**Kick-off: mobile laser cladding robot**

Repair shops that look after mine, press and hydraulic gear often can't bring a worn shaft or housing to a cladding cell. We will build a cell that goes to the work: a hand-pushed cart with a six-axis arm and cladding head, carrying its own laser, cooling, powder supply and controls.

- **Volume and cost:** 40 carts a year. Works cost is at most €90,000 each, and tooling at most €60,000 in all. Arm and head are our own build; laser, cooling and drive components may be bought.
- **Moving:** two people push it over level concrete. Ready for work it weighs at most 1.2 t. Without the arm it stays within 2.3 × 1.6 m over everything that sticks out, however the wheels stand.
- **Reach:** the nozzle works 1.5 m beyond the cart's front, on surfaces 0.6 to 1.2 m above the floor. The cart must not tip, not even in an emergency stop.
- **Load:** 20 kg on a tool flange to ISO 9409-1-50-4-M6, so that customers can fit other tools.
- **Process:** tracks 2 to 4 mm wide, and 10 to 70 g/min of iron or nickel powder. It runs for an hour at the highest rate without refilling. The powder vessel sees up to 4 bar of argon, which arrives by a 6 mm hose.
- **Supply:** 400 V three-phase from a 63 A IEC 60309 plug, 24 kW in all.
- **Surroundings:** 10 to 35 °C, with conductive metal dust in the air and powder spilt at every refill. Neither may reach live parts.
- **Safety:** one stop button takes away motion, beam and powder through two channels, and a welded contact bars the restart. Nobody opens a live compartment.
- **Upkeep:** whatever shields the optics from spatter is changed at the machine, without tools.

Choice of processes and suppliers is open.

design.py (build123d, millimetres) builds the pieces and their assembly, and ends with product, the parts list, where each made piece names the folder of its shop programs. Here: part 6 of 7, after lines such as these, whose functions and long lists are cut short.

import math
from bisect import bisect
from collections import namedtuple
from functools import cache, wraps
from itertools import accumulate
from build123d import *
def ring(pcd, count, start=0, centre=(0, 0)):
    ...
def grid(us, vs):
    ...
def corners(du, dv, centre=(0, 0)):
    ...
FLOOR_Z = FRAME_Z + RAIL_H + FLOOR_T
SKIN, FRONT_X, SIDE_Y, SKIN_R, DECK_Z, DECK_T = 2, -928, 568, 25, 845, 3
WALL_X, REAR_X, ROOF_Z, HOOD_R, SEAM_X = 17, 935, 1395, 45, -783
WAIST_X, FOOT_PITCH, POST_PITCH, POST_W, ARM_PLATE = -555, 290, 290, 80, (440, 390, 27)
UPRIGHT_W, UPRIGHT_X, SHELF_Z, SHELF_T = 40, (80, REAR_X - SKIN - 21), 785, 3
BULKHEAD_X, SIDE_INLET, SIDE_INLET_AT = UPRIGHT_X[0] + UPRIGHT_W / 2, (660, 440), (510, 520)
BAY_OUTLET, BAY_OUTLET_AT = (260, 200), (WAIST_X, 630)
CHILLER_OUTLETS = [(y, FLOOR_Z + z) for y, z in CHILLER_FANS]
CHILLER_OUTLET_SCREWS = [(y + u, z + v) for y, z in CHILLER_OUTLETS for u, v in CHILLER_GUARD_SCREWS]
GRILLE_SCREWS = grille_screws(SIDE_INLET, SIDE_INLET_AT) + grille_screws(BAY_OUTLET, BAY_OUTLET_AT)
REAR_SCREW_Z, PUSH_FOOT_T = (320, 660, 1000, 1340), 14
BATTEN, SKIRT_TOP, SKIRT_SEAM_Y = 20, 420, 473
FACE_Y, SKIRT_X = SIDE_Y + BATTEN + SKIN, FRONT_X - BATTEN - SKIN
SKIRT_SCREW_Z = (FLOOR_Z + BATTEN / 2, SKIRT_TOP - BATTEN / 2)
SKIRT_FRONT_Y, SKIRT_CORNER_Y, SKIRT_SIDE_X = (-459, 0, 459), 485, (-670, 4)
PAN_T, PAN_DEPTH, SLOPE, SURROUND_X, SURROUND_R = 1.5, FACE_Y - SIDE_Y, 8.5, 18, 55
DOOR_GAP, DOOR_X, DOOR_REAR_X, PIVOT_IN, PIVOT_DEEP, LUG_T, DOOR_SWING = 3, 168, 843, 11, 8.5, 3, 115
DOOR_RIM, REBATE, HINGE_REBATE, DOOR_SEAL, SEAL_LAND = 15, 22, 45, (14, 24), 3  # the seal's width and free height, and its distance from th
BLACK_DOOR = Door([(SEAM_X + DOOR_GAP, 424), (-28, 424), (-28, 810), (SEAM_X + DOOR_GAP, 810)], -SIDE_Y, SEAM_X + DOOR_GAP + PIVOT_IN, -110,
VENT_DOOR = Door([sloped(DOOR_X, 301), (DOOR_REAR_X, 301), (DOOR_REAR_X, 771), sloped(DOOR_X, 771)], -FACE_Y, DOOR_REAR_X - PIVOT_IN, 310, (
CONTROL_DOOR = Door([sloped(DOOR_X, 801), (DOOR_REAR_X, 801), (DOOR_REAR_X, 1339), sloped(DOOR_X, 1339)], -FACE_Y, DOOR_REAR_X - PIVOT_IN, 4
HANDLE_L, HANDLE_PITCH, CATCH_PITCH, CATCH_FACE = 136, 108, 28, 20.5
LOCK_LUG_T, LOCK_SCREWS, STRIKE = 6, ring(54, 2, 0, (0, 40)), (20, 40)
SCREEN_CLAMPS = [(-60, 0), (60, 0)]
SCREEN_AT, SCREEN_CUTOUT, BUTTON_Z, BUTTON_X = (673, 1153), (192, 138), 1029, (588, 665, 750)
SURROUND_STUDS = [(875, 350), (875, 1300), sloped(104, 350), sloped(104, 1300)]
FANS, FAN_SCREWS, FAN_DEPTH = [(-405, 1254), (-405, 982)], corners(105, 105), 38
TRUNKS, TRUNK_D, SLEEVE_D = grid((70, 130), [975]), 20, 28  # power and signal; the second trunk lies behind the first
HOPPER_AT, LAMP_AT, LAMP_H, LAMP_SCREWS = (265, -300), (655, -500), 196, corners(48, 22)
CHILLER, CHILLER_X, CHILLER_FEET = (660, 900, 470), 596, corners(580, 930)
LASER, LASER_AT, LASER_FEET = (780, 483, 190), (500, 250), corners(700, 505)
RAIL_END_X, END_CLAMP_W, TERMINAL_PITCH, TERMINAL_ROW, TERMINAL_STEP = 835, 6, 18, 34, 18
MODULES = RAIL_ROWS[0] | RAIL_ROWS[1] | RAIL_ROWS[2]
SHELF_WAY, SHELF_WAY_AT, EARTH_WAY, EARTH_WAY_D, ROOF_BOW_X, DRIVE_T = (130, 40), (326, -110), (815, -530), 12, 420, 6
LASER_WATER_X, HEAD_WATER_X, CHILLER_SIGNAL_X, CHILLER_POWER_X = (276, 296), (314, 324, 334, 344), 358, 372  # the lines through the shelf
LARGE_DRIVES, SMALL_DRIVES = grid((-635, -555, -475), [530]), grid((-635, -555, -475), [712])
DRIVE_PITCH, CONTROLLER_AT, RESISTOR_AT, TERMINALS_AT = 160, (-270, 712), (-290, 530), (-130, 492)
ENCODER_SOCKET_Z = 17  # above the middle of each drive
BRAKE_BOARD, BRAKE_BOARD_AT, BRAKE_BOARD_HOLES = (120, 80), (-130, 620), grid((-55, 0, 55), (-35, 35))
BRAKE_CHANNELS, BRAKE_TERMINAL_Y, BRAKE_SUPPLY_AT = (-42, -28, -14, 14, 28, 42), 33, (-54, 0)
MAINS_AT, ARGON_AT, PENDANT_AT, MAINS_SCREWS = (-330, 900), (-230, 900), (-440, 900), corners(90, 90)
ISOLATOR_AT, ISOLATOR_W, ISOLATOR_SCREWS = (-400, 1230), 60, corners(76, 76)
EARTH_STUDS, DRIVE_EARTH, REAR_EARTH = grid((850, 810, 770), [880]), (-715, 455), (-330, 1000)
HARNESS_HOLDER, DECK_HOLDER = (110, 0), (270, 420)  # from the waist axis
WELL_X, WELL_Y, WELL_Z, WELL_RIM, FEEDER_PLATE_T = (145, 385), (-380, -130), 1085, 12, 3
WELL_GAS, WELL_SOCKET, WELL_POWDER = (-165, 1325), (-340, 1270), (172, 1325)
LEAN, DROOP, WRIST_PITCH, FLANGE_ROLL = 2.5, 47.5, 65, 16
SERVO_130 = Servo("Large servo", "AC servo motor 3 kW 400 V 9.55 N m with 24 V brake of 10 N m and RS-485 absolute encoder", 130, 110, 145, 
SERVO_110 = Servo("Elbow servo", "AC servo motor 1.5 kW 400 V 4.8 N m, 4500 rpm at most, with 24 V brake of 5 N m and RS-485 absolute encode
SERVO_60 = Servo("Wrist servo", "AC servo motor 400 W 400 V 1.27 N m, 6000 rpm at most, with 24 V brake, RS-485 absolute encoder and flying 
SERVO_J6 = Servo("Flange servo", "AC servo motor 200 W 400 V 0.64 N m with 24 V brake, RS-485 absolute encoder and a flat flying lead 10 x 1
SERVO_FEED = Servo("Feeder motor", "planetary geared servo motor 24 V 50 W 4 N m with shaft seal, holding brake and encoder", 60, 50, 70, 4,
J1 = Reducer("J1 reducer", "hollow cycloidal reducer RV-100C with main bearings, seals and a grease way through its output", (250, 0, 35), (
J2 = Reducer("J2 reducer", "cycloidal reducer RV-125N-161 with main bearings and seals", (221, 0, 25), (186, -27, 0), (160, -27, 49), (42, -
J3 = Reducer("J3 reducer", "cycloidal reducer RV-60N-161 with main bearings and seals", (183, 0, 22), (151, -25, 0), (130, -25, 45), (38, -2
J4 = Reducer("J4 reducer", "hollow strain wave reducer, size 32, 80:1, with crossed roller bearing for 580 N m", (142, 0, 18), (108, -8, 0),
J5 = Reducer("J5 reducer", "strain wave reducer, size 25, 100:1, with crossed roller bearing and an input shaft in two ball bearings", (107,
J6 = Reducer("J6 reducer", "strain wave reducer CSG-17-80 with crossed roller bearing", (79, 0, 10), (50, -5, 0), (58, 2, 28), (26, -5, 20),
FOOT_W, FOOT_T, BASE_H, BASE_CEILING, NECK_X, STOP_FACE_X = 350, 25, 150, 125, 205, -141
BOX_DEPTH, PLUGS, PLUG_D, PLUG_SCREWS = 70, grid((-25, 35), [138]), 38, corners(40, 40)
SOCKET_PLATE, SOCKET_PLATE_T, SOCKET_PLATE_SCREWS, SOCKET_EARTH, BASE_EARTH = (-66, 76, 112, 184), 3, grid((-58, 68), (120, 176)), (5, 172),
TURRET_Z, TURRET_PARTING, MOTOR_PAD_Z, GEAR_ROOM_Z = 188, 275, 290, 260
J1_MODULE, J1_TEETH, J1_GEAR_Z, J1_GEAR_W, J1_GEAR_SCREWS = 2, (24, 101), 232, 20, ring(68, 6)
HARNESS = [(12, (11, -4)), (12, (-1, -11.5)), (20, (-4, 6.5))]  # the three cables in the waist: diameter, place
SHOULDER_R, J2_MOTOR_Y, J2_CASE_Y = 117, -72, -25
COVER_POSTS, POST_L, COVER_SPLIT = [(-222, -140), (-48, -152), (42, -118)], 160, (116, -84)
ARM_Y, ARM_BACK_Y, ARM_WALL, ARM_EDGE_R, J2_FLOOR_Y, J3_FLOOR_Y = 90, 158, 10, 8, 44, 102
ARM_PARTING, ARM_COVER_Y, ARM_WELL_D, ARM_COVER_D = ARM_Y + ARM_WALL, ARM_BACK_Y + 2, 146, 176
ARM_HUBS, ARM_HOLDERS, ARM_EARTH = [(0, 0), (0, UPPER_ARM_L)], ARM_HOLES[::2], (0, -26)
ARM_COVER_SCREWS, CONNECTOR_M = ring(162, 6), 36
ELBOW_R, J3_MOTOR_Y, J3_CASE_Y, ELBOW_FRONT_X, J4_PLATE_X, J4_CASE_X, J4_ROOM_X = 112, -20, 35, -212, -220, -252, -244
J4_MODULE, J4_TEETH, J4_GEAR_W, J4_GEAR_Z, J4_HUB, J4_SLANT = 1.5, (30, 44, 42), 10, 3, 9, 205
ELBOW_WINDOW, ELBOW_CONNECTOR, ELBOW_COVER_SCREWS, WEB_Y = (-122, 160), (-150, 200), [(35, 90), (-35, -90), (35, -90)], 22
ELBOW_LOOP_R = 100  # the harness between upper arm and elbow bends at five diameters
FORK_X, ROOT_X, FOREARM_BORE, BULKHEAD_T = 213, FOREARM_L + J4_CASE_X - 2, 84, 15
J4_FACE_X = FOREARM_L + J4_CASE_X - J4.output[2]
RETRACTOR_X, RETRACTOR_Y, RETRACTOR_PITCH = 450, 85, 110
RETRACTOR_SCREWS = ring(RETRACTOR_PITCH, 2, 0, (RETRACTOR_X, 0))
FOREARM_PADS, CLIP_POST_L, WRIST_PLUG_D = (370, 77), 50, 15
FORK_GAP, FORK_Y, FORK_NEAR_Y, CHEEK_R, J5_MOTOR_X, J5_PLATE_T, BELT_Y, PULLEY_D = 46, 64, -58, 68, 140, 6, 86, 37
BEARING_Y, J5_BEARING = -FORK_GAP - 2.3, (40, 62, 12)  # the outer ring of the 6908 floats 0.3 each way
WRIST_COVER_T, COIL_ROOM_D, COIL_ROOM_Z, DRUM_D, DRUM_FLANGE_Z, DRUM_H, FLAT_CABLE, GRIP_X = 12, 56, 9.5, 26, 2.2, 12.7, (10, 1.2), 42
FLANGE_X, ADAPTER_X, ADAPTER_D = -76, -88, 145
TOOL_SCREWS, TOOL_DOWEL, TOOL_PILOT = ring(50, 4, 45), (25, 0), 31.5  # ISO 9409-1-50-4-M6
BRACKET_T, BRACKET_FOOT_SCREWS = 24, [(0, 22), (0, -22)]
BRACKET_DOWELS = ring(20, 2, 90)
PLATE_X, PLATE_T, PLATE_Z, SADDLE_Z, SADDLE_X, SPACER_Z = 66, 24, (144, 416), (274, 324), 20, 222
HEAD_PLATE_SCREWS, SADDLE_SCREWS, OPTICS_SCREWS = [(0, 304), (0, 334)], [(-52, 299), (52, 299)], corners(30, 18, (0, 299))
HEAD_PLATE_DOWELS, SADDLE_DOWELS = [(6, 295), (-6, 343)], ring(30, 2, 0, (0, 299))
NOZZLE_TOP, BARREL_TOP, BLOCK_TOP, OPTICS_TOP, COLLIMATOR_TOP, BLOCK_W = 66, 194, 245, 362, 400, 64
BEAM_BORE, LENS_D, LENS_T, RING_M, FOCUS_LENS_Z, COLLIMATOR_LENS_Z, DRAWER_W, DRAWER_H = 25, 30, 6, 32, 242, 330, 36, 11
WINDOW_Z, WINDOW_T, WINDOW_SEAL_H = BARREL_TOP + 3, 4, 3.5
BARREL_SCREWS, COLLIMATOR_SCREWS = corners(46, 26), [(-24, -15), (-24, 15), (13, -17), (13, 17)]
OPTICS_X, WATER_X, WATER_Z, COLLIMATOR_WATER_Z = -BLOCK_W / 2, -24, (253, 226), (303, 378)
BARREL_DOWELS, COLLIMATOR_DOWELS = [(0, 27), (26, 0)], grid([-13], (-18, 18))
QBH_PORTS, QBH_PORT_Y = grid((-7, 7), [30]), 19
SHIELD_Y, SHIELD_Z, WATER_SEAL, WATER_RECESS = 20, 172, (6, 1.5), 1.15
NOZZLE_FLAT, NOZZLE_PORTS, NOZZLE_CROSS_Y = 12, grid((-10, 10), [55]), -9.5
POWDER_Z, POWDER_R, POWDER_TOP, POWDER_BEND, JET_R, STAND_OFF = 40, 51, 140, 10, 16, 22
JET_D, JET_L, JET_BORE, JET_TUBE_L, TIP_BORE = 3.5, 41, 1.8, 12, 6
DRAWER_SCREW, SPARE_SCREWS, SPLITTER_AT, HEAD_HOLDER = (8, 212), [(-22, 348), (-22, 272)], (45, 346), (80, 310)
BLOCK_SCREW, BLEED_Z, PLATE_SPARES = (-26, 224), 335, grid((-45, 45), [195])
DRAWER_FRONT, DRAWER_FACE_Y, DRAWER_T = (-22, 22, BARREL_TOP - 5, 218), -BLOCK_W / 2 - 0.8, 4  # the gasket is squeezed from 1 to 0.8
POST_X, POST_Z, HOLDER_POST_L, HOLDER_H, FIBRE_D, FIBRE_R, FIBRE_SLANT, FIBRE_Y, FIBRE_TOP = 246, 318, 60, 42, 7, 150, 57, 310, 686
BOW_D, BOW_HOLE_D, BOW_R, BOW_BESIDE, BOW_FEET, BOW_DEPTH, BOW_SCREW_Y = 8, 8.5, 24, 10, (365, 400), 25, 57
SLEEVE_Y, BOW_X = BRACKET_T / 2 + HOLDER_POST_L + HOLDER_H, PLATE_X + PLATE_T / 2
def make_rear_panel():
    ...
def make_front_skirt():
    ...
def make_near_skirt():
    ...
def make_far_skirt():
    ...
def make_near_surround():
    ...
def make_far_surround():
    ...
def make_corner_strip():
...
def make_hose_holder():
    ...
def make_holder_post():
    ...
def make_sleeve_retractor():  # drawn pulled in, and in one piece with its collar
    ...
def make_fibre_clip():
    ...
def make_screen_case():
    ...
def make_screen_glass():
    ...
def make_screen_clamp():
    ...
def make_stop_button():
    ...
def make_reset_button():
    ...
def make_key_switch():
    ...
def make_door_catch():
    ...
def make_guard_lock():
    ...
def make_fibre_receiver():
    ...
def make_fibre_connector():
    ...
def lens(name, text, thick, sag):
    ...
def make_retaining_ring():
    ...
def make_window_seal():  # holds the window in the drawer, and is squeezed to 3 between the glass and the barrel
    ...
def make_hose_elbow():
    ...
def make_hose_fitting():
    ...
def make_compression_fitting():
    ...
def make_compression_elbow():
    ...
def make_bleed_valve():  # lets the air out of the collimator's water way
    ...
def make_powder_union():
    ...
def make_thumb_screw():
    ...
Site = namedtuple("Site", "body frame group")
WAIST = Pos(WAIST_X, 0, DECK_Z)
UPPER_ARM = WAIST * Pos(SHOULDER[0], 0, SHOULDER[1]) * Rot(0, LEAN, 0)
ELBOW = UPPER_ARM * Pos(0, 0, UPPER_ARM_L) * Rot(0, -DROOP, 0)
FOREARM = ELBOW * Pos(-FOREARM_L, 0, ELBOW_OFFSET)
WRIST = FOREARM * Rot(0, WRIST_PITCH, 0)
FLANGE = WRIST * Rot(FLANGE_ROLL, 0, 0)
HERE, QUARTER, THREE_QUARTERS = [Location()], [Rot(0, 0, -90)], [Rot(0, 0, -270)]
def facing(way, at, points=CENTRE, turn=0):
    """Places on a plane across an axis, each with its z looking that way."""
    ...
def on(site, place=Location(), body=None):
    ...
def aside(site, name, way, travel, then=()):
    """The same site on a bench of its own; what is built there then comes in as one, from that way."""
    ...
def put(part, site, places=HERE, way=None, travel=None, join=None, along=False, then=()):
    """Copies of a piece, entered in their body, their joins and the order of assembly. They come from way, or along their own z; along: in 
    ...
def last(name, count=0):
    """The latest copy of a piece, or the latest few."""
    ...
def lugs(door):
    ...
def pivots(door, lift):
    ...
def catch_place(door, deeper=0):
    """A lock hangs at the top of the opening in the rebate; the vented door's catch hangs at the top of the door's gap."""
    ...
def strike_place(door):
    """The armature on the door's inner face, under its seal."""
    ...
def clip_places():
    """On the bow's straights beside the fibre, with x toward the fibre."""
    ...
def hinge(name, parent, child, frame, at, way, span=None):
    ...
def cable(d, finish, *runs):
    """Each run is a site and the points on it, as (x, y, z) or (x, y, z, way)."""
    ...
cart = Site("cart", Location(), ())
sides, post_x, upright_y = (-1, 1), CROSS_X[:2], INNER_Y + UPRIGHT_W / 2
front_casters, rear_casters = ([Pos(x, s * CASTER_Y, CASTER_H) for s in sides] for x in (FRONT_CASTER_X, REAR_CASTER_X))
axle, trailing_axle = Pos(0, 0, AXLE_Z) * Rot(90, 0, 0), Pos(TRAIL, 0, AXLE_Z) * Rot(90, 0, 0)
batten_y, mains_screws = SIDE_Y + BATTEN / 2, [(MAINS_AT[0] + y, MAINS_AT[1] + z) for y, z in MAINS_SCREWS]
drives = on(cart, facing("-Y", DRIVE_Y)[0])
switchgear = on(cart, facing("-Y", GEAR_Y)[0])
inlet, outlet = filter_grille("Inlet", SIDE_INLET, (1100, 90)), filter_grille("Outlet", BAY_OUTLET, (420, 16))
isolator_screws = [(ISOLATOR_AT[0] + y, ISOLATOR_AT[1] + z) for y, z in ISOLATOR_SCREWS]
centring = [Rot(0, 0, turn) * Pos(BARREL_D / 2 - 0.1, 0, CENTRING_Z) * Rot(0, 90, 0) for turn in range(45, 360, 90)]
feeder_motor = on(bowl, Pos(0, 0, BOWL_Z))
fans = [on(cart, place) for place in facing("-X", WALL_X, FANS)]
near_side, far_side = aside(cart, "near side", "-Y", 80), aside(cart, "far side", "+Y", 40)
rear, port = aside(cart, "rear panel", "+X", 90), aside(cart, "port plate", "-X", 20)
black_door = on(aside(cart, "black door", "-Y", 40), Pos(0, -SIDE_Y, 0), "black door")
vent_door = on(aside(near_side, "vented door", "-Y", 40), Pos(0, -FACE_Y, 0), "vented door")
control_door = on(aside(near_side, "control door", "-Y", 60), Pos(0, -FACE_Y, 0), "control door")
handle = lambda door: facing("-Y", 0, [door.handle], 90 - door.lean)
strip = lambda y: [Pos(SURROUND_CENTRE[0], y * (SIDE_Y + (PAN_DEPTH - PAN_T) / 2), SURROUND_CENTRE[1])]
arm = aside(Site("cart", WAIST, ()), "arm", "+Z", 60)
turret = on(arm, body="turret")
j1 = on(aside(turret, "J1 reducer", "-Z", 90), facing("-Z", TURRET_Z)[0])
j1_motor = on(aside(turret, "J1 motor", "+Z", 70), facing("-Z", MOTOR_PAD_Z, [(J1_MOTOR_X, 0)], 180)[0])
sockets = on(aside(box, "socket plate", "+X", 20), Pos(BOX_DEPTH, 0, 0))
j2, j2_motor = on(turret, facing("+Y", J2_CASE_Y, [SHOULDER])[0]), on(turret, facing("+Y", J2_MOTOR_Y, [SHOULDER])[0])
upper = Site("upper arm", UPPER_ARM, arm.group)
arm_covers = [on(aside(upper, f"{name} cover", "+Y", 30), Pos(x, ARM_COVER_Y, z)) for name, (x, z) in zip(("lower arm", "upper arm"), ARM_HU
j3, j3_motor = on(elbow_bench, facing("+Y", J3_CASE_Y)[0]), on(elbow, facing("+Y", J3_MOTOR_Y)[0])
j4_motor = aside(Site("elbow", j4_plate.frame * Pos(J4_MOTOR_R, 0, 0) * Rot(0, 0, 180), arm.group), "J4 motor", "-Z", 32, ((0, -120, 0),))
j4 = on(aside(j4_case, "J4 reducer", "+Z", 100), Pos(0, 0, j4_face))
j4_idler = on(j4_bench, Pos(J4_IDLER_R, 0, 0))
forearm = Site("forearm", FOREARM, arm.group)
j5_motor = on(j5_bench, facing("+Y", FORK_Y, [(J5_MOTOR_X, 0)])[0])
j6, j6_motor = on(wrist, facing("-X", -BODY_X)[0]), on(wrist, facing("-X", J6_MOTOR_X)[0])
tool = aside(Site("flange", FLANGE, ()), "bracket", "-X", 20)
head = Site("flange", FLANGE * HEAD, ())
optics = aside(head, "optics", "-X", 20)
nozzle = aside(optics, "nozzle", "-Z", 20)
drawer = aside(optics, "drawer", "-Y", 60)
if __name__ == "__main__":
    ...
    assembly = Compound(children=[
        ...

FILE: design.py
        *put(make_arm_cover(), arm_covers[0]),  # Arm cover
        *put(make_arm_connector(), arm_covers[0], facing("+Y", 3)),  # Arm connector
        *put(lock_nut(CONNECTOR_M, 1.5), arm_covers[0], facing("-Y", 0), travel=25),  # Lock nut M36
        *put(make_arm_cover(), arm_covers[1]),  # Arm cover
        *put(make_arm_connector(), arm_covers[1], facing("+Y", 3)),  # Arm connector
        *put(lock_nut(CONNECTOR_M, 1.5), arm_covers[1], facing("-Y", 0), travel=25),  # Lock nut M36
        *put(button_screw(5, 12), upper, facing("+Y", ARM_COVER_Y + 3, [(x + u, z + v) for x, z in ARM_HUBS for u, v in ARM_COVER_SCREWS])),  # Button screw M5x12
        *put(make_hose_holder(), upper, facing("+Y", ARM_BACK_Y, ARM_HOLDERS, 90), travel=12),  # Hose holder
        *put(make_sleeve_retractor(), forearm, facing("+Y", RETRACTOR_Y, [(RETRACTOR_X, 0)]), travel=12),  # Sleeve retractor
        *put(cap_screw(6, 12), forearm, facing("+Y", RETRACTOR_Y + 4, RETRACTOR_SCREWS)),  # Screw M6x12
        *put(standoff(6, POST_L), turret, facing("+Z", MOTOR_PAD_Z, COVER_POSTS), travel=20),  # Standoff M6x160
        *put(make_shoulder_cover(), aside(turret, "shoulder cover", "+Z", 240)),  # Shoulder cover
        *put(make_waist_cover(), aside(turret, "shoulder cover", "+Z", 240), HERE, "+X", 20, ("glue", "Shoulder cover-1")),  # Waist cover
        *put(washer(6), turret, facing("+Z", MOTOR_PAD_Z + POST_L + 4, COVER_POSTS), travel=110),  # Washer M6
        *put(cap_screw(6, 16), turret, facing("+Z", MOTOR_PAD_Z + POST_L + 5.6, COVER_POSTS), travel=110),  # Screw M6x16
        *put(cap_screw(16, 50), on(cart, WAIST), facing("+Z", FOOT_T - 1, corners(FOOT_PITCH, FOOT_PITCH)[::2]), then=((0, -500, 0),)),  # Screw M16x50
        *put(cap_screw(16, 50), on(cart, WAIST), facing("+Z", FOOT_T - 1, corners(FOOT_PITCH, FOOT_PITCH)[1::2]), then=((0, 500, 0),)),  # Screw M16x50
        # Head
        *put(make_head_bracket(), tool),  # Head bracket
        *put(dowel(5, 14), tool, facing("+X", ADAPTER_X - 7.5, BRACKET_DOWELS), join=("press", "Head bracket-1")),  # Dowel 5x14
        *put(dowel(5, 14), on(tool, HEAD), facing("-X", PLATE_X + PLATE_T + 7.5, HEAD_PLATE_DOWELS), join=("press", "Head bracket-1")),  # Dowel 5x14
        *put(make_adapter(), tool, facing("-X", FLANGE_X), "+X", 20),  # Adapter
        *put(cap_screw(6, 20), tool, facing("+X", FLANGE_X - 6.5, BRACKET_FOOT_SCREWS)),  # Screw M6x20
        *put(cap_screw(6, 14), Site("flange", FLANGE, ()), facing("-X", ADAPTER_X + 6.5, TOOL_SCREWS)),  # Screw M6x14
        *put(make_head_plate(), head, HERE, "-X", 20),  # Head plate
        *put(cap_screw(8, 25), head, facing("-X", PLATE_X + 12.5, HEAD_PLATE_SCREWS)),  # Screw M8x25
        *put(make_optics_body(), optics),  # Optics body
        *put(dowel(3, 10), optics, facing("+Z", OPTICS_TOP - 4.5, COLLIMATOR_DOWELS) + facing("-Z", BARREL_TOP + 4.5, BARREL_DOWELS) + facing("+X", SADDLE_X - 4.5, SADDLE_DOWELS), join=("press", "Optics body-1")),  # Dowel 3x10
        *put(lens("Focusing lens", "focusing lens f 250", LENS_T, 0.7), optics, [Pos(0, 0, FOCUS_LENS_Z)], "-Z", 60),  # Focusing lens
        *put(make_retaining_ring(), optics, facing("-Z", FOCUS_LENS_Z), travel=50),  # Retaining ring
        *put(lens("Collimating lens", "collimating lens f 100", LENS_T, 1.7), optics, facing("-Z", COLLIMATOR_LENS_Z + LENS_T), "+Z", 40),  # Collimating lens
        *put(make_retaining_ring(), optics, facing("+Z", COLLIMATOR_LENS_Z + LENS_T), travel=30),  # Retaining ring
        *put(screw_plug(6), optics, facing("-Z", BARREL_TOP + 1, [(WATER_X, 0)])),  # Plug M6
        *put(o_ring(*WATER_SEAL), optics, [Pos(WATER_X, 0, OPTICS_TOP + WATER_SEAL[1] / 2)]),  # O-ring 6x1.5
        *put(make_collimator_block(), optics, travel=20),  # Collimator block
        *put(cap_screw(4, 40), optics, facing("+Z", COLLIMATOR_TOP - 4.5, COLLIMATOR_SCREWS)),  # Screw M4x40
        *put(make_fibre_receiver(), optics, [Pos(0, 0, COLLIMATOR_TOP)], travel=15),  # Fibre receiver
        *put(make_fibre_connector(), optics, [Pos(0, 0, COLLIMATOR_TOP)], along=True),  # Fibre connector
        *put(make_hose_fitting(), on(optics, Pos(0, 0, COLLIMATOR_TOP)), facing("+Y", QBH_PORT_Y, QBH_PORTS), travel=8),  # Hose fitting
        *put(make_barrel(), optics, HERE, "-Z", 20),  # Barrel
        *put(cap_screw(4, 16), optics, facing("-Z", BARREL_TOP - 8, BARREL_SCREWS)),  # Screw M4x16
        *put(make_nozzle(), nozzle),  # Nozzle
        *put(make_jet_tube(), nozzle, [Rot(0, 0, turn) * jet(JET_TUBE_L + 0.5) for turn in range(0, 360, 90)], join=("solder", "Nozzle-1")),  # Jet tube
        *put(make_powder_tube(), nozzle, HERE, "+X", 10, ("solder", "Nozzle-1")),  # Powder tube
        *put(make_powder_tube(), on(nozzle, Rot(0, 0, 90)), HERE, "+X", 10, ("solder", "Nozzle-1")),  # Powder tube
        *put(make_powder_tube(), on(nozzle, Rot(0, 0, 180)), HERE, "+X", 10, ("solder", "Nozzle-1")),  # Powder tube
        *put(make_powder_tube(), on(nozzle, Rot(0, 0, 270)), HERE, "+X", 10, ("solder", "Nozzle-1")),  # Powder tube
        *put(make_water_plug(), nozzle, facing("+X", 17.5, [(NOZZLE_CROSS_Y, NOZZLE_PORTS[0][1])]), join=("solder", "Nozzle-1")),  # Water plug
        *put(make_powder_union(), nozzle, facing("+Z", POWDER_TOP, ring(2 * POWDER_R, 4)), join=("crimp", last("Powder tube", 4))),  # Powder union
        *put(make_compression_fitting(), nozzle, facing("+Y", NOZZLE_FLAT, NOZZLE_PORTS), travel=8),  # Compression fitting
        *put(set_screw(4, 8), optics, centring),  # Set screw M4x8
        *put(make_hose_fitting(), optics, facing("+Y", SHIELD_Y, [(0, SHIELD_Z)]), travel=8),  # Hose fitting
        *put(make_window_drawer(), drawer),  # Window drawer
        *put(make_drawer_gasket(), drawer, [Pos(0, DRAWER_FACE_Y, 0)], "+Y", 60, ("glue", "Window drawer-1")),  # Drawer gasket
        *put(lens("Cover window", "protective window", WINDOW_T, 0), drawer, [Pos(0, 0, WINDOW_Z)], "-Z", 15),  # Cover window
        *put(make_window_seal(), drawer, facing("-Z", WINDOW_Z), join=("press", "Window drawer-1")),  # Window seal
        *put(make_thumb_screw(), optics, facing("-Y", DRAWER_FACE_Y - DRAWER_T, [DRAWER_SCREW])),  # Thumb screw
        *put(make_hose_fitting(), optics, facing("-Y", -22, [(WATER_X, WATER_Z[0])]), travel=8),  # Hose fitting
        *put(make_hose_elbow(), optics, facing("-X", OPTICS_X, grid([0], COLLIMATOR_WATER_Z), -90), travel=8),  # Hose elbow
        *put(make_compression_elbow(), optics, facing("-X", OPTICS_X, [(0, WATER_Z[1])], -90), travel=8),  # Compression elbow
        *put(button_screw(4, 6, bright=True), optics, facing("-Y", -22, SPARE_SCREWS) + facing("-Y", -BLOCK_W / 2, [BLOCK_SCREW])),  # Button screw M4x6
        *put(make_bleed_valve(), optics, facing("-X", OPTICS_X, [(0, BLEED_Z)]), travel=8),  # Bleed valve
        *put(make_saddle(), optics, HERE, "+X", 20),  # Saddle
        *put(cap_screw(4, 40), optics, facing("+X", SADDLE_X + 30, OPTICS_SCREWS)),  # Screw M4x40
        *put(cap_screw(6, 16, bright=True), head, facing("-X", PLATE_X + 0.5, SADDLE_SCREWS)),  # Bright screw M6x16
        *put(make_head_spacer(), head, facing("+X", BLOCK_W / 2, [(0, SPACER_Z)]), "-Y", 90),  # Head spacer
        *put(cap_screw(6, 60), head, facing("+X", PLATE_X + PLATE_T - 6.5, [(0, SPACER_Z)])),  # Screw M6x60
        *put(make_powder_splitter(), head, facing("+X", PLATE_X + PLATE_T, [SPLITTER_AT])),  # Powder splitter
        *put(cap_screw(6, 35, bright=True), head, facing("-X", PLATE_X, [SPLITTER_AT])),  # Bright screw M6x35
        *put(make_hose_holder(), head, facing("+Y", 70, [HEAD_HOLDER]), travel=12),  # Hose holder
        *put(make_holder_post(), head, facing("+Y", BRACKET_T / 2, [(POST_X, POST_Z)]), travel=15),  # Holder post
        *put(make_hose_holder(), head, facing("+Y", SLEEVE_Y - HOLDER_H, [(POST_X, POST_Z)]), travel=12),  # Hose holder
        *put(make_fibre_bow(), head, HERE, "+Y", 30),  # Fibre bow
        *put(set_screw(4, 8), head, facing("-X", BOW_X - BOW_D / 2 - 8, grid([BOW_SCREW_Y], BOW_FEET))),  # Set screw M4x8
        *put(make_fibre_clip(), head, clip_places(), "+X", 12, ("snap", "Fibre bow-1")),  # Fibre clip
        # Guard locks and black door
        *put(make_guard_lock(), cart, [catch_place(BLACK_DOOR), catch_place(CONTROL_DOOR)], "-Z", 20),  # Guard lock
        *put(cap_screw(5, 10), cart, [lug * place for lug in (catch_place(BLACK_DOOR, LUG_T - SKIN), catch_place(CONTROL_DOOR)) for place in facing("-Z", -4, LOCK_SCREWS)]),  # Screw M5x10
        *put(make_black_door(), black_door),  # Black door
        *put(make_strike_block(), black_door, strike_place(BLACK_DOOR), "+Y", 30, ("weld", "Black door-1")),  # Strike block
        *put(make_earth_stud(), black_door, facing("+Y", PAN_T, [BLACK_DOOR.earth]), join=("weld", "Black door-1")),  # Earth stud
        *put(make_handle(), black_door, handle(BLACK_DOOR), travel=10),  # Handle
        *put(cap_screw(5, 10), black_door, facing("+Y", PAN_T, handle_screws(BLACK_DOOR))),  # Screw M5x10
        *put(door_seal("Black door seal", BLACK_DOOR), black_door, HERE, "+Y", 40, ("glue", "Black door-1")),  # Black door seal
        *put(make_hinge_washer(), cart, pivots(BLACK_DOOR, 0), "-Y", 30),  # Hinge washer
        *put(make_hinge_pin(), cart, [place * Rot(180, 0, 0) for place in pivots(BLACK_DOOR, -LUG_T)], travel=12),  # Hinge pin
        *put(e_clip(5), cart, pivots(BLACK_DOOR, DOOR_GAP + PAN_T + 0.25), "+X", 10),  # E clip 5
        # White surrounds and their doors
        *put(make_near_surround(), near_side, [Pos(0, -FACE_Y, 0)]),  # Near surround
        *put(make_corner_strip(), near_side, strip(-1), "+Y", 30, ("weld", "Near surround-1")),  # Corner strip
        *put(make_surround_stud(), near_side, facing("+Y", PAN_T - FACE_Y, SURROUND_STUDS), join=("weld", "Near surround-1")),  # Surround stud
        *put(make_hinge_lug(), near_side, lugs(VENT_DOOR) + lugs(CONTROL_DOOR), "+Y", 30, ("weld", "Near surround-1")),  # Hinge lug
        *put(make_catch_lug(), near_side, [catch_place(VENT_DOOR)], "+Y", 30, ("weld", "Near surround-1")),  # Catch lug
        *put(make_door_catch(), near_side, [catch_place(VENT_DOOR)], "-Z", 20),  # Door catch
        *put(cap_screw(3, 6), on(near_side, catch_place(VENT_DOOR)), facing("-Z", -3, ring(CATCH_PITCH, 2, 0, (0, 29)))),  # Screw M3x6
        *put(make_vent_door(), vent_door),  # Vent door
        *put(make_catch_keeper(), vent_door, [Pos(VENT_DOOR.catch_x, PAN_T, VENT_DOOR.outline[2][1])], "+Y", 30, ("weld", "Vent door-1")),  # Catch keeper
        *put(make_earth_stud(), vent_door, facing("+Y", PAN_T, [VENT_DOOR.earth]), join=("weld", "Vent door-1")),  # Earth stud
        *put(make_handle(), vent_door, handle(VENT_DOOR), travel=10),  # Handle
        *put(cap_screw(5, 10), vent_door, facing("+Y", PAN_T, handle_screws(VENT_DOOR))),  # Screw M5x10
        *put(make_control_door(), control_door),  # Control door

        *put(make_strike_block(), control_door, strike_place(CONTROL_DOOR), "+Y", 30, ("weld", "Control door-1")),  # Strike block
        *put(make_earth_stud(), control_door, facing("+Y", PAN_T, [CONTROL_DOOR.earth]), join=("weld", "Control door-1")),  # Earth stud
        *put(make_handle(), control_door, handle(CONTROL_DOOR), travel=10),  # Handle
        *put(cap_screw(5, 10), control_door, facing("+Y", PAN_T, handle_screws(CONTROL_DOOR))),  # Screw M5x10
        *put(make_screen_case(), control_door, facing("-Y", 0, [SCREEN_AT])),  # Screen case
        *put(make_screen_glass(), control_door, facing("-Y", 0, [SCREEN_AT]), join=("glue", "Screen case-1"), along=True),  # Screen glass
        *put(make_screen_clamp(), on(control_door, facing("-Y", 0, [SCREEN_AT])[0]), facing("+Z", 0, SCREEN_CLAMPS), "-Z", 40),  # Screen clamp
        *put(cap_screw(4, 8), on(control_door, facing("-Y", 0, [SCREEN_AT])[0]), facing("-Z", -36, SCREEN_CLAMPS)),  # Screw M4x8
        *put(make_stop_button(), control_door, facing("-Y", 0, [(BUTTON_X[0], BUTTON_Z)])),  # Stop button
        *put(make_reset_button(), control_door, facing("-Y", 0, [(BUTTON_X[1], BUTTON_Z)])),  # Reset button
        *put(make_key_switch(), control_door, facing("-Y", 0, [(BUTTON_X[2], BUTTON_Z)])),  # Key switch
        *put(lock_nut(22, 1), control_door, facing("+Y", PAN_T, grid(BUTTON_X, [BUTTON_Z])), travel=50),  # Lock nut M22
        *put(door_seal("Control door seal", CONTROL_DOOR), control_door, HERE, "+Y", 60, ("glue", "Control door-1")),  # Control door seal
        *put(make_hinge_washer(), near_side, pivots(VENT_DOOR, 0) + pivots(CONTROL_DOOR, 0), "+Y", 30),  # Hinge washer
        *put(make_hinge_pin(), near_side, pivots(VENT_DOOR, DOOR_GAP + PAN_T) + pivots(CONTROL_DOOR, DOOR_GAP + PAN_T)),  # Hinge pin
        *put(e_clip(5), near_side, pivots(VENT_DOOR, -LUG_T - 0.95) + pivots(CONTROL_DOOR, -LUG_T - 0.95), "-X", 12),  # E clip 5
        *put(cap_screw(6, 12), cart, facing("+Y", SKIN - SIDE_Y, SURROUND_STUDS), travel=60, then=((1000, 0, 0),)),  # Screw M6x12
        *put(make_far_surround(), far_side, [Pos(0, FACE_Y, 0)]),  # Far surround
        *put(make_corner_strip(), far_side, strip(1), "-Y", 30, ("weld", "Far surround-1")),  # Corner strip
        *put(make_surround_stud(), far_side, facing("-Y", FACE_Y - PAN_T, SURROUND_STUDS), join=("weld", "Far surround-1")),  # Surround stud
        *put(cap_screw(6, 12), cart, facing("-Y", SIDE_Y - SKIN, SURROUND_STUDS), travel=60, then=((1000, 0, 0),)),  # Screw M6x12
        *put(inlet[0], cart, facing("+Y", SIDE_Y, [SIDE_INLET_AT]), travel=30),  # Inlet grille
        *put(inlet[1], cart, facing("+Y", SIDE_Y, [SIDE_INLET_AT]), along=True),  # Inlet mat
        *put(outlet[0], cart, facing("+Y", SIDE_Y, [BAY_OUTLET_AT]), travel=30),  # Outlet grille
        *put(outlet[1], cart, facing("+Y", SIDE_Y, [BAY_OUTLET_AT]), along=True),  # Outlet mat
        *put(button_screw(6, 30), cart, facing("+Y", SIDE_Y + BATTEN, GRILLE_SCREWS)),  # Button screw M6x30
        # Skirts and rear panel
        *put(make_front_skirt(), cart, [Pos(SKIRT_X, 0, 0)], "-X", 20),  # Front skirt
        *put(make_near_skirt(), cart, HERE, "-Y", 130),  # Near skirt
        *put(make_far_skirt(), cart, HERE, "+Y", 130),  # Far skirt
        *put(button_screw(5, 8), cart, facing("-X", SKIRT_X, grid((*SKIRT_FRONT_Y, -SKIRT_CORNER_Y, SKIRT_CORNER_Y), SKIRT_SCREW_Z))),  # Button screw M5x8
        *put(button_screw(5, 8), cart, facing("-Y", -FACE_Y, grid(SKIRT_SIDE_X, SKIRT_SCREW_Z)) + facing("+Y", FACE_Y, grid(SKIRT_SIDE_X, SKIRT_SCREW_Z))),  # Button screw M5x8
        *put(make_rear_panel(), rear, [Pos(REAR_X - SKIN, 0, 0)]),  # Rear panel
        *put(make_clinch_nut(), rear, facing("-X", REAR_X - SKIN, CHILLER_OUTLET_SCREWS), join=("press", "Rear panel-1")),  # Clinch nut
        *put(make_chiller_guard(), rear, facing("+X", REAR_X, CHILLER_OUTLETS)),  # Chiller guard
        *put(button_screw(6, 10), rear, facing("+X", REAR_X + 3, CHILLER_OUTLET_SCREWS)),  # Button screw M6x10
        *put(make_panel_seal(), rear, [Pos(REAR_X - SKIN, 0, 0)], "-X", 20, ("glue", "Rear panel-1")),  # Panel seal
        *put(make_chiller_seal(), rear, [Pos(REAR_X - SKIN, 0, FLOOR_Z + CHILLER[2] / 2 + 1)], "-X", 20, ("glue", "Rear panel-1")),  # Chiller seal
        *put(make_isolator(), rear, facing("+X", REAR_X, [ISOLATOR_AT]), travel=85),  # Isolator
        *put(cap_screw(4, 16), rear, facing("+X", REAR_X + 6, isolator_screws)),  # Screw M4x16
        *put(nut(4), rear, facing("-X", REAR_X - SKIN, isolator_screws), travel=12),  # Nut M4
        *put(button_screw(6, 16), rear, facing("+X", REAR_X, [REAR_EARTH])),  # Button screw M6x16
        *put(washer(6), rear, facing("-X", REAR_X - SKIN, [REAR_EARTH]), travel=20),  # Washer M6
        *put(nut(6), rear, facing("-X", REAR_X - SKIN - 1.6, [REAR_EARTH]), travel=20),  # Nut M6
        *put(make_mains_inlet(), rear, facing("+X", REAR_X, [MAINS_AT])),  # Mains inlet
        *put(cap_screw(5, 16), rear, facing("+X", REAR_X + 6, mains_screws)),  # Screw M5x16
        *put(nut(5), rear, facing("-X", REAR_X - SKIN, mains_screws), travel=12),  # Nut M5
        *put(make_argon_inlet(), rear, facing("+X", REAR_X, [ARGON_AT])),  # Argon inlet
        *put(lock_nut(12, 1), rear, facing("-X", REAR_X - SKIN, [ARGON_AT]), travel=25),  # Lock nut M12
        *put(make_pendant_socket(), rear, facing("+X", REAR_X, [PENDANT_AT])),  # Pendant socket
        *put(lock_nut(32, 1.5), rear, facing("-X", REAR_X - SKIN, [PENDANT_AT]), travel=25),  # Lock nut M32
        *put(button_screw(6, 16), cart, facing("+X", REAR_X, grid((-upright_y, upright_y), REAR_SCREW_Z[:2]))),  # Button screw M6x16
        *put(make_push_handle(), cart, [Pos(REAR_X, s * upright_y, sum(REAR_SCREW_Z[2:]) / 2) for s in sides], "+X", 20),  # Push handle
        *put(button_screw(6, 30), cart, facing("+X", REAR_X + PUSH_FOOT_T, grid((-upright_y, upright_y), REAR_SCREW_Z[2:]))),  # Button screw M6x30
    ])

    axes = [hinge("J1", "cart", "turret", WAIST, (0, 0, TURRET_Z), "+Z", [-170, 170]),
            # The shoulder stop ends J2 both ways; cabinet and pedestal, which lie within the arm's ranges, are keep-out zones in the controller
            hinge("J2", "turret", "upper arm", UPPER_ARM, (0, J2_CASE_Y, 0), "-Y", [LEAN - 70, LEAN + 160]),
            hinge("J3", "upper arm", "elbow", ELBOW, (0, J3_CASE_Y, 0), "+Y", [DROOP - 85, DROOP + 95]),
            hinge("J4", "elbow", "forearm", FOREARM, (J4_FACE_X, 0, 0), "-X", [-360, 360]),
            # The wrist has its whole range. With this head the controller keeps J5 within 110 degrees (the adapter would meet the fork at 113), J4 within 180 and J6 within 90, less near the ends of J5, for the sleeve's bends
            hinge("J5", "forearm", "wrist", FOREARM, (0, 0, 0), "+Y", [-125 - WRIST_PITCH, 125 - WRIST_PITCH]),
            hinge("J6", "wrist", "flange", WRIST, (FLANGE_X, 0, 0), "-X", [FLANGE_ROLL - 360, FLANGE_ROLL + 360])]
    spinning = [("J1 input", "turret", j1.frame), ("J1 rotor", "turret", j1_motor.frame), ("J2 rotor", "turret", j2_motor.frame), ("J3 rotor", "elbow", j3_motor.frame),
                ("J4 input", "elbow", j4.frame), ("J4 idler", "elbow", j4_idler.frame), ("J4 rotor", "elbow", j4_motor.frame),
                ("J5 input", "forearm", FOREARM * facing("+Y", FORK_Y)[0]), ("J5 rotor", "forearm", j5_motor.frame), ("J6 rotor", "wrist", j6_motor.frame),
                ("metering disc", "cart", feeder_motor.frame), ("upper fan", "cart", fans[0].frame), ("lower fan", "cart", fans[1].frame),
                ("near swivel", "cart", rear_casters[0]), ("far swivel", "cart", rear_casters[1]),
                ("near front wheel", "cart", front_casters[0] * axle), ("far front wheel", "cart", front_casters[1] * axle),
                ("near rear wheel", "near swivel", rear_casters[0] * trailing_axle), ("far rear wheel", "far swivel", rear_casters[1] * trailing_axle)]
    doors = [("black door", BLACK_DOOR, "-Z", "Strike block-1", "Guard lock-1"), ("vented door", VENT_DOOR, "+Z", "Catch keeper-1", "Door catch-1"), ("control door", CONTROL_DOOR, "+Z", "Strike block-2", "Guard lock-2")]
    joints = axes + [hinge(name, parent, name, frame, (0, 0, 0), "+Z") for name, parent, frame in spinning] + [
        {**hinge(name, "cart", name, Location(), (door.hinge_x, door.face_y + PIVOT_DEEP, door.handle[1]), way, [0, DOOR_SWING]), "holds_by": [catch, leaf]} for name, door, way, leaf, catch in doors]

    unit = lambda follows, axis, r, name: {"follows": follows, "drive": axis, "ratio": -r.ratio, "between": [f"{r.name} input-1", f"{r.name} {name}-1"], "unit": True}
    couples = [unit("J1 input", "J1", J1, "output"), unit("J2 rotor", "J2", J2, "output"), unit("J3 rotor", "J3", J3, "output"),
               unit("J4 input", "J4", J4, "output"), unit("J5 input", "J5", J5, "output"), unit("J6 rotor", "J6", J6, "output"),
               {"follows": "J1 rotor", "drive": "J1 input", "ratio": -J1_TEETH[1] / J1_TEETH[0], "between": ["J1 pinion-1", "J1 gear-1"]},
               {"follows": "J4 idler", "drive": "J4 input", "ratio": -J4_TEETH[2] / J4_TEETH[1], "between": ["J4 idler-1", "J4 gear-1"]},
               {"follows": "J4 rotor", "drive": "J4 idler", "ratio": -J4_TEETH[1] / J4_TEETH[0], "between": ["J4 pinion-1", "J4 idler-1"]},
               {"follows": "J5 rotor", "drive": "J5 input", "between": ["Pulley-1", "Pulley-2"], "belt": "Belt-1"}]

    servo_drive = lambda joint, s, n, rated, peak, speed: {"joint": joint, "by": [f"{s.name} stator-{n}", f"{s.name} rotor-{n}"], "rated": rated, "peak": peak, "speed": speed, "brake": True}
    axis_drives = [servo_drive("J1", SERVO_130, 1, 980, 2450, 104), servo_drive("J2", SERVO_130, 2, 1225, 3060, 104), servo_drive("J3", SERVO_110, 1, 600, 1500, 138),
                   servo_drive("J4", SERVO_60, 1, 82, 178, 300), servo_drive("J5", SERVO_60, 2, 85, 204, 223), servo_drive("J6", SERVO_J6, 1, 29, 56, 333),
                   servo_drive("metering disc", SERVO_FEED, 1, 4, 8, 60)]
    fan_drives = [{"joint": name, "by": [f"Fan frame-{n}", f"Fan rotor-{n}"], "rated": 0.015, "peak": 0.02, "speed": 16800} for n, name in enumerate(("upper fan", "lower fan"), 1)]

    # Supply rails
    #   400 V 3~ 63 A: mains inlet, lockable isolator, main breaker, then a breaker each for the laser (25 A; it draws 18), the chiller (16 A; 8), the controls (16 A; 1) and the drives (16 A; 13).
    #   400 V 3~ 16 A: the drives' contactor, then the six drives and their braking resistor. 400 V 3~ 25 A: the laser's contactor, then the laser.
    #   24 V 20 A: power supply, then safety relay, contact block, PLC, gas controllers, motion controller, screen, lamp, fans and the two guard locks, which hold their doors until the isolator is off.
    #   Stop circuit, twelve safety contacts of 6 A. Safety relay: 1 and 2, the two channels of the laser's interlock; 3 and 4, the two input channels of the contact block.
    #     Contact block: 1 and 2, the two torque-off channels of the drives; 3 and 4 in series, the brake board's 24 V (3.5 A); 5 and 6 in series, the feeder drive's 24 V (2.1 A, 4.2 at its peak);
    #     7, the coil of the drives' contactor; 8, that of the laser's. The block's feedback contact and both mirror contacts lie in series with the reset button, so a welded contact bars the restart.
    #     A stop takes the current off all brake coils, whatever the motion controller or a transistor does, and each coil's 24 V clamp lets its brake close in about 20 ms.
    #   5 V 0.3 A: each drive's encoder socket, for the encoder of its own motor (0.11 A).
    #   3.6 V: lithium cell on the battery board in the connector box, for the encoders' turn counters. Its three sockets feed a pair of cores each in the J1 cable, the J2 cable and the harness.
    #   Earth: inlet to its own stud; from the studs beside it to the doors and the rear panel. Each motor's cable has an earth core, which earths the link that the motor is bolted to;
    #     the upper arm, which carries no motor, has a lead from the harness's earth core to its own screw.
    #     The power trunk's earth pin has a lead to the socket plate, which carries both connectors' shells, and from there one to the base.
    # Drivers and inputs
    #   J1, J2, J3 motors: large drives 1 to 3, 27 A peak; J4, J5, J6 motors: small drives 1 to 3, 9 A peak. Their cables end on the trunk terminals; the power trunk has 18 phases and earth.
    #   Six encoders (5 V, 0 V and a shielded, twisted RS-485 pair each, besides the battery pair): a lead from each drive's encoder socket to the trunk terminals, then the signal trunk.
    #   Six brakes (0.3 to 0.9 A, two cores and a channel of the brake board each, switched by the motion controller): trunk terminals, then the signal trunk.
    #   From the connector box: a hybrid cable each for J1 and J2, and the harness to the elbow's connector: 12 phases, earth, 16 encoder, 8 brake and 2 battery cores, and the shields' drain.
    #   From there a hybrid cable each for J3 to J6, each with its branch of earth, battery and drain. Every hybrid cable has 4 power and 8 signal cores.
    #   Signal cores: 0.34 mm2 up to the elbow, 0.14 in the cables of J3 to J6, 0.08 in the J6 motor's flat lead.
    #   To free a person without power, a hand-held brake release with its own battery plugs into the base's signal socket.
    #   Stop button (two channels), reset button, key switch and both door sensors: safety relay. So do the pendant's stop and the laser screens' interlock, by the rear socket.
    #   Pendant: motion controller, by the rear socket. Screen: PLC. The relay's signal contact: PLC.
    #   Motion controller and PLC: EtherCAT, so that the robot's program switches beam, powder and gas along the track, and the screen starts it.
    #   The drives' ready contacts lie in series in the laser's enable: if an axis faults, the beam goes off without software.
    #   Feeder motor with its brake and encoder: feeder drive, 10 A peak, commanded by the PLC.
    #   Lamp, fans, gas controllers, the laser's power setting and the chiller's flow switches: PLC.
    # Pin-out. Each axis has three power poles (U, V, W) and six signal poles (5 V, 0 V, data +, data -, brake +, brake -), in that order
    #   Signal socket: J1 1-6, J2 7-12, J3 13-18, J4 19-24, J5 25-30, J6 31-36, drain 37. The battery pairs join behind it, so the counts last with the trunk unplugged.
    #   Power socket: J1 1-3, J2 4-6, J3 7-9, J4 10-12, J5 13-15, J6 16-18, earth 19; 20-22 free.
    #   Trunk terminals: 1-19 as the power socket, 24-60 in the order of the signal socket; 20-23 stay free between them.
    #   Arm connectors, all three alike. Power: J3 1-3, J4 4-6, J5 7-9, J6 10-12, earth 13; 14 free. Signal: J3 1-6, J4 7-12, J5 13-18, J6 19-24, battery + 25, battery - 26, drain 27.
    #   Wrist plugs, and the sockets of the J1 to J3 motors. Power: phases 1-3, earth 4. Signal: the axis 1-6, battery + 7, battery - 8; the drain goes to the shell. The J4 motor's lead ends in the elbow's connector.
    #   J6 motor's flat lead, from edge to edge: U, V, W, earth, brake pair, battery pair, 5 V, 0 V, data pair.
    # A cable of several cores is drawn to one of its terminals, and ties and ducts are left out
    rubber, grey, earth, hose = "black rubber", "grey plastic", "#7cb82f plastic", "#d8dde0 plastic"
    socket = lambda s, way=1: (way * 0.46 * s.size, 0, -0.88 * s.length)
    drive_at = lambda at, dz, depth: (at[0], at[1] + dz, depth - 8)
    terminal = lambda x, side: (BRAKE_BOARD_AT[0] + x, BRAKE_BOARD_AT[1] + side * BRAKE_TERMINAL_Y, 18)
    six_drives = [(at, 180) for at in LARGE_DRIVES] + [(at, 160) for at in SMALL_DRIVES]
    riser = lambda y, x=40: (cart, (x + 70, y, 880), (x, y, 810, "-Z"), (x, y, 740, "-Z"))
    top, low = TERMINAL_ROW, -TERMINAL_ROW

    def pole(name, row, k, way):
        m = MODULES[name]
        return (m.x - m.width / 2 + (k + 0.5) * TERMINAL_PITCH, m.z + row, m.depth - TERMINAL_STEP, way)

    leave, enter = lambda *at: pole(*at, "+Z"), lambda *at: pole(*at, "-Z")

    def jumper(d, finish, a, b, rise):
        a, b = leave(*a), enter(*b)
        return cable(d, finish, (switchgear, a, ((a[0] + b[0]) / 2, (a[1] + b[1]) / 2, rise), b))

    def to_drives(d, start, k, *end):
        """From the switchgear down ahead of the shelf, in lane k, to the drives' plate."""
        y = -360 - 12 * k
        return cable(d, grey, (switchgear, start, (start[0] - 40, 950 - 8 * k, 190), (400, 915 - 4 * k, 200 + 12 * k)), (cart, (200, y, 890)), riser(y), (cart, (-30, y - 25, 690), (-120, y - 30, 700)), (drives, *end))

    def chain(d, finish, dz):
        """From drive to drive along both rows."""
        links = [cable(d, finish, (drives, (*drive_at(a, dz + 6, depth), "+Z"), ((a[0] + b[0]) / 2, a[1] + dz, depth + 34), (*drive_at(b, dz - 6, depth), "-Z")))
                 for row, depth in ((LARGE_DRIVES, 180), (SMALL_DRIVES, 160)) for a, b in zip(row, row[1:])]
        (x, large), (_, small) = LARGE_DRIVES[0], SMALL_DRIVES[0]
        return [*links, cable(d, finish, (drives, (*drive_at(LARGE_DRIVES[0], dz - 6, 180), "+Z"), (x - d * 3, large + dz + 36, 235), (x - d * 3, small + dz - 36, 220), (*drive_at(SMALL_DRIVES[0], dz - 6, 160), "-Z")))]

    black_side, vent_side, control_side = (on(cart, body=name) for name, *_ in doors)
    door_stud = lambda door: (door.earth[0], door.face_y + PAN_T + 12, door.earth[1], "-Y")
    door_lead = lambda d, start, z, *end: cable(d, grey, (control_side, (*start, "+Y"), (start[0] + 30, -505, z), (max(780, start[0] + 65), -508, z - 4, "+X")), (cart, (860, -470, z - 40), (850, -370, z - 30)), (switchgear, *end))
    laser_top, chiller_top = SHELF_Z + SHELF_T + LASER[2], FLOOR_Z + CHILLER[2]
    to_chiller = lambda x: (cart, (x + 40, -110, 900), (x, -110, 800, "-Z"), (x, -110, chiller_top, "-Z"))
    socket_x = BOX_DEPTH + SOCKET_PLATE_T - 14

    def through_waist(k, y, z):
        """Cable k, which lies y and z off the middle of the bundle in the holder."""
        (u, v), over, under, turns = HARNESS[k][1], 62 + z, 70 - z, [math.radians(a) for a in range(0, 181, 30)]
        down = [(HARNESS_HOLDER[0] - 8 - over * math.sin(a), y, HOLDER_H + z - over * (1 - math.cos(a)), (-math.cos(a), 0, -math.sin(a))) for a in turns[:4]]
        bight = [(under * math.cos(a) - 30, y, -230 - under * math.sin(a), (-math.sin(a), 0, -math.cos(a))) for a in turns]
        return ((arm, *down, *bight, (0.7 * (z - v) - 45, 0.7 * (y + u), -40), (u, v, 135, "+Z")),
                (turret, (u, v, TURRET_PARTING - 20, "+Z"), (u, v, TURRET_PARTING + 4, "+Z")))

    def elbow_loop():
        """Two arcs and a straight, from the upper arm's connector to the elbow's. The first lies on the J3 axis, so the loop keeps its shape and only twists."""
        r, span, start, end = ELBOW_LOOP_R, math.hypot(*ELBOW_CONNECTOR), ARM_COVER_Y + 33, max(ELBOW_FACETS) + 30
        (u, v), slant = [c / span for c in ELBOW_CONNECTOR], math.atan2(span - 2 * r, end - start)
        arcs = [(r, start, slant * k / 4) for k in range(1, 5)] + [(span - r, end, a) for a in (slant, math.pi)]
        return [(u * (s - r * math.cos(a)), y + r * math.sin(a), v * (s - r * math.cos(a)), (u * math.sin(a), math.cos(a), v * math.sin(a))) for s, y, a in arcs]

    def service_loop(y, z):
        """Two loose turns along the forearm, from the J4 tube to a wrist plug."""
        steps = [(s, z * (1 + s) / 2 + math.copysign(42, z) * math.sin(math.pi * s) ** 2, 2 * math.tau * s - 1.4 * math.sin(math.tau * s)) for s in (k / 24 for k in range(1, 24))]
        return [(J4_FACE_X - 16 - 270 * s, y * math.sin(math.pi * s / 2) ** 6 + r * math.sin(a), r * math.cos(a)) for s, r, a in steps]
    def clock_spring():
        """From the way in the wrist cover, three turns inward to the drum's hub."""
        turns, outer, inner = [math.radians(-45 * k) for k in range(1, 25)], COIL_ROOM_D / 2 - 2, DRUM_D / 2 + 2
        return [((r := outer + (inner - outer) * k / 23) * math.cos(a), coil_y, r * math.sin(a), (math.sin(a), 0, -math.cos(a))) for k, a in enumerate(turns)]

    coil_y = BEARING_Y - J5_BEARING[2] - (DRUM_FLANGE_Z + DRUM_H) / 2
    sleeve_end = lambda y, z, way="-X": (HEAD_HOLDER[0] - 14, 70 + HOLDER_H + y, HEAD_HOLDER[1] + z, way)
    elbow_port = lambda z, way: (OPTICS_X - 13, 16, z, way)
    nozzle_port = lambda k, way: (NOZZLE_PORTS[k][0], NOZZLE_FLAT + 16, NOZZLE_PORTS[k][1], way)
    splitter_x = PLATE_X + PLATE_T + 15
    plug_x, holder_y, braid = FORK_X + 5 + CLIP_POST_L, ARM_BACK_Y + HOLDER_H, "stainless steel"
    cables = [
        # Mains, earth and switchgear
        cable(22, rubber, (cart, (REAR_X - 30, *MAINS_AT, "-X"), (830, -350, 975, "+Z"), (REAR_X - 45, ISOLATOR_AT[0], ISOLATOR_AT[1] - ISOLATOR_W / 2, "+Z"))),
        cable(22, rubber, (cart, (REAR_X - 45, ISOLATOR_AT[0], ISOLATOR_AT[1] + ISOLATOR_W / 2, "+Z"), (850, -345, 1325)), (switchgear, enter("main", top, 2))),
        cable(7, earth, (cart, (REAR_X - 30, MAINS_AT[0] + 22, MAINS_AT[1], "-X"), (865, -260, 885)), (switchgear, (*EARTH_STUDS[0], 12, "-Z"))),
        cable(4, earth, (switchgear, (*EARTH_STUDS[1], 12, "+Z"), (815, 950, 90)), (cart, (880, -320, 1010), (REAR_X - 16, *REAR_EARTH, "+X"))),
        cable(4, earth, (switchgear, (*EARTH_STUDS[2], 12, "+Z"), (800, 870, 200)), (cart, (850, -470, 860)), (control_side, (800, -530, 880), door_stud(CONTROL_DOOR))),
        cable(4, earth, (switchgear, (*EARTH_STUDS[2], 12, "+Z"), (780, 840, 200)), (cart, (810, -490, 830), (*EARTH_WAY, SHELF_Z, "-Z")), (vent_side, (795, -548, 738), door_stud(VENT_DOOR))),
        cable(4, earth, (drives, (*DRIVE_EARTH, 12, "+Z"), (-735, 445, 180)), (black_side, (-720, -510, 460), door_stud(BLACK_DOOR))),
        *[jumper(8, rubber, ("main", low, k), (name, low, 1), 85 + 20 * k) for k, name in enumerate(("laser", "chiller", "controls", "drives"))],
        jumper(7, rubber, ("drives", top, 1), ("contactor", top, 1), 105),
        jumper(7, rubber, ("controls", top, 1), ("supply", top, 2), 200),
        jumper(8, rubber, ("laser", top, 1), ("laser_contactor", top, 1), 170),
        cable(12, rubber, (switchgear, leave("laser_contactor", low, 2), (862, 1105, 125), (902, 1120, 60, "-Z")), (cart, (895, -90, 1120), (850, 0, 1070), (830, 60, laser_top, "-Z"))),
        cable(10, rubber, (switchgear, leave("chiller", top, 1), (682, 1325, 90), (682, 1368, 0, "-Z")), (cart, (620, -70, 1280), (440, -70, 1020)), to_chiller(CHILLER_POWER_X)),

        cable(10, rubber, (switchgear, leave("contactor", low, 1), (490, 1150, 180), (400, 940, 170)), (cart, (200, -330, 890)), riser(-330), (cart, (-20, -400, 640), (-250, -445, 600), (-440, -440, 580)), (drives, (*drive_at(LARGE_DRIVES[2], 50, 180), "-Z"))),
        *chain(8, rubber, 44),
        cable(6, rubber, (drives, (*drive_at(LARGE_DRIVES[2], -4, 180), "+Z"), (-410, 520, 215), (-310, 520, 100), (*drive_at(RESISTOR_AT, -10, 34), "-Z"))),
        # 24 V and signals
        jumper(4, grey, ("supply", top, 4), ("relay", top, 0), 125),
        jumper(5, grey, ("supply", top, 3), ("plc", top, 1), 150),
        jumper(4, grey, ("supply", top, 4), ("block", top, 0), 185),
        jumper(6, grey, ("relay", top, 1), ("block", low, 0), 145),  # both input channels, and the feedback
        jumper(4, grey, ("block", top, 0), ("contactor", low, 2), 165),  # coils and mirror contacts
        jumper(4, grey, ("block", top, 2), ("laser_contactor", top, 0), 125),
        jumper(4, grey, ("plc", top, 0), ("shield", top, 2), 180),
        jumper(4, grey, ("shield", top, 1), ("carrier", top, 2), 115),
        to_drives(7, leave("block", low, 1), 0, (*drive_at(CONTROLLER_AT, -10, 130), "-Z")),  # torque-off
        to_drives(6, leave("plc", low, 4), 1, (*drive_at(CONTROLLER_AT, -40, 130), "-Z")),  # EtherCAT
        to_drives(5, leave("supply", low, 1), 2, (*drive_at(CONTROLLER_AT, -50, 130), "-Z")),
        to_drives(6, leave("block", low, 2), 3, (-170, 660, 110), (BRAKE_BOARD_AT[0] + BRAKE_SUPPLY_AT[0], BRAKE_BOARD_AT[1], 18, "-Z")),  # the brakes' safe 24 V
        to_drives(5, leave("relay", low, 1), 4, (-420, 690, 215), (*drive_at(SMALL_DRIVES[2], -16, 160), "-Z")),  # the drives' ready contacts
        cable(7, grey, (cart, (REAR_X - 22, PENDANT_AT[0] - 6, PENDANT_AT[1], "-X"), (600, -450, 830), (200, -440, 870)), riser(-440), (cart, (-30, -440, 700), (-200, -420, 760)), (drives, (*drive_at(CONTROLLER_AT, 36, 130), "-Z"))),  # pendant
        jumper(4, grey, ("relay", top, 2), ("plc", top, 2), 135),
        jumper(5, grey, ("block", top, 1), ("feeder", low, 1), 185),
        jumper(4, grey, ("plc", top, 4), ("feeder", low, 0), 210),
        cable(5, grey, (cart, (CONTROL_DOOR.catch_x, PAN_T + 48 - FACE_Y, CONTROL_DOOR.outline[2][1] - REBATE - 17, "+Y"), (520, -440, 1270)), (switchgear, (660, 1120, 220), enter("relay", top, 0))),  # guard locks
        cable(5, grey, (cart, (BLACK_DOOR.catch_x, PAN_T + 48 - SIDE_Y, BLACK_DOOR.outline[2][1] - REBATE - 17, "+Y"), (-40, -480, 720), (40, -470, 745, "+Z"), (40, -470, 815, "+Z"), (200, -470, 880)), (switchgear, (600, 940, 240), enter("relay", low, 0))),
        cable(5, grey, (drives, (*drive_at(CONTROLLER_AT, 44, 130), "+Z"), (-350, 745, 190), (-450, 720, 195), (*drive_at(SMALL_DRIVES[2], -4, 160), "-Z"))),
        *chain(5, grey, -10),  # fieldbus and torque-off
        *[cable(5, grey, (switchgear, leave(name, low, k), (830, 955 - dz, rise), (890, 960 - dz, 40)), (cart, (900, -140, 955 - dz, "+Y"), (870, -40, 940 - dz), (850, LASER_AT[1] - LASER[1] / 2, 930 - dz, "+Y")))
          for name, k, dz, rise in (("plc", 6, 0, 85), ("relay", 1, 25, 130))],  # the laser's power setting, and the four cores of its interlock
        cable(5, grey, (switchgear, leave("plc", low, 3), (720, 925, 110), (430, 900, 60)), to_chiller(CHILLER_SIGNAL_X)),
        cable(7, grey, (switchgear, leave("feeder", low, 0), (462, 1215, 150)), (cart, (WELL_X[1] + 22, *WELL_SOCKET, "-X"))),
        # In the well, the motor's lead and both hoses have 300 of slack, so that the feeder is lifted out before they are parted
        cable(7, grey, (cart, (WELL_X[1] - 30, *WELL_SOCKET, "-X"), (322, -350, 1235, "-Z"), (335, -340, 1150), (362, -270, 1108), (345, -185, 1110), (300, -160, 1122, "-X")),
              (feeder_motor, (0, 0.46 * SERVO_FEED.size + 25, -0.88 * SERVO_FEED.length, "-Y"), (0, 0.46 * SERVO_FEED.size, -0.88 * SERVO_FEED.length, "-Y"))),
        cable(5, grey, (switchgear, leave("plc", top, 3), (750, 1110, 220)), (cart, (670, -480, 1280), (*LAMP_AT, ROOF_Z - 30, "+Z"), (*LAMP_AT, ROOF_Z, "+Z"))),
        *[cable(4, grey, (switchgear, leave("plc", low, 1 + k), (660, 915, 230)), (cart, (200, -420, z - 40), (60, y + 12, z + 12, "-X"), (WALL_X, y + 12, z + 12, "-X"))) for k, (y, z) in enumerate(FANS)],
        door_lead(5, (BUTTON_X[0], 44 - FACE_Y, BUTTON_Z), 1060, (740, 1075, 190), enter("relay", top, 1)),
        door_lead(4, (BUTTON_X[1], 44 - FACE_Y, BUTTON_Z), 1045, (740, 1000, 180), enter("relay", low, 1)),
        door_lead(4, (BUTTON_X[2] - 5, 44 - FACE_Y, BUTTON_Z), 1000, (730, 975, 175), enter("relay", low, 0)),
        door_lead(6, (SCREEN_AT[0], 34 - FACE_Y, SCREEN_AT[1]), 1130, (815, 1070, 130), enter("plc", top, 5)),
        cable(8, grey, (cart, (REAR_X - 22, *PENDANT_AT, "-X"), (820, -420, 915)), (switchgear, (720, 955, 190), enter("relay", low, 1))),
        # Drives and brake board to the trunk terminals, and the two trunks to the arm
        *[cable(9, "#e0701a plastic", (drives, (*drive_at(at, -44, depth), "+Z"), (at[0] + 40, at[1] - 60, 255 + 10 * k), (-260, 470 + 10 * k, 230 + 10 * k), (TERMINALS_AT[0] - 66 + 10 * k, TERMINALS_AT[1], 56, "-Z")))
          for k, (at, depth) in enumerate(six_drives)],
        *[cable(6, "#2f9a48 plastic", (drives, (*drive_at(at, ENCODER_SOCKET_Z, depth), "+Z"), (at[0] + 50, at[1] + ENCODER_SOCKET_Z + 8 * (k % 3 - 2), depth + 55), (-280, 530 + 14 * k, 160),
                                       (TERMINALS_AT[0] - 40 + 10 * k, TERMINALS_AT[1] + 18 + 8 * k, 130), (TERMINALS_AT[0] + 10 + 10 * k, TERMINALS_AT[1] + 18, 60, "-Z")))
          for k, (at, depth) in enumerate(six_drives)],  # encoder leads
        *[cable(4, grey, (drives, (*drive_at(CONTROLLER_AT, 8 * k - 4, 130), "+Z"), (-220, 705 + 8 * k, 165), (BRAKE_BOARD_AT[0] + x - 10, 675, 90), (*terminal(x, 1), "-Z"))) for k, x in enumerate(BRAKE_CHANNELS)],
        *[cable(4, grey, (drives, (*terminal(x, -1), "+Z"), (BRAKE_BOARD_AT[0] + x, 562, 84), (BRAKE_BOARD_AT[0] + x, TERMINALS_AT[1] + 36, 60, "-Z"))) for x in BRAKE_CHANNELS],
        *[cable(TRUNK_D, rubber, (drives, (TERMINALS_AT[0] + 20 + 30 * k, TERMINALS_AT[1] - 10, 60, "+Z"), (-40 + 15 * k, 490, 145 - 30 * k, "+X")),
                (cart, (46 - 8 * k, -245, 505 + 35 * k, "+Y"), (44, y - 170, 590), (42, y - 90, 745, "+Z"), (42, y - 90, 800, "+Z"), (92, y - 25, 912), (WALL_X + 12, y, z, "-X"), (WALL_X - 26, y, z, "-X")), (sockets, (SOCKET_PLATE_T + 98, *plug, "-X")))
          for k, ((y, z), plug) in enumerate(zip(TRUNKS, PLUGS))],
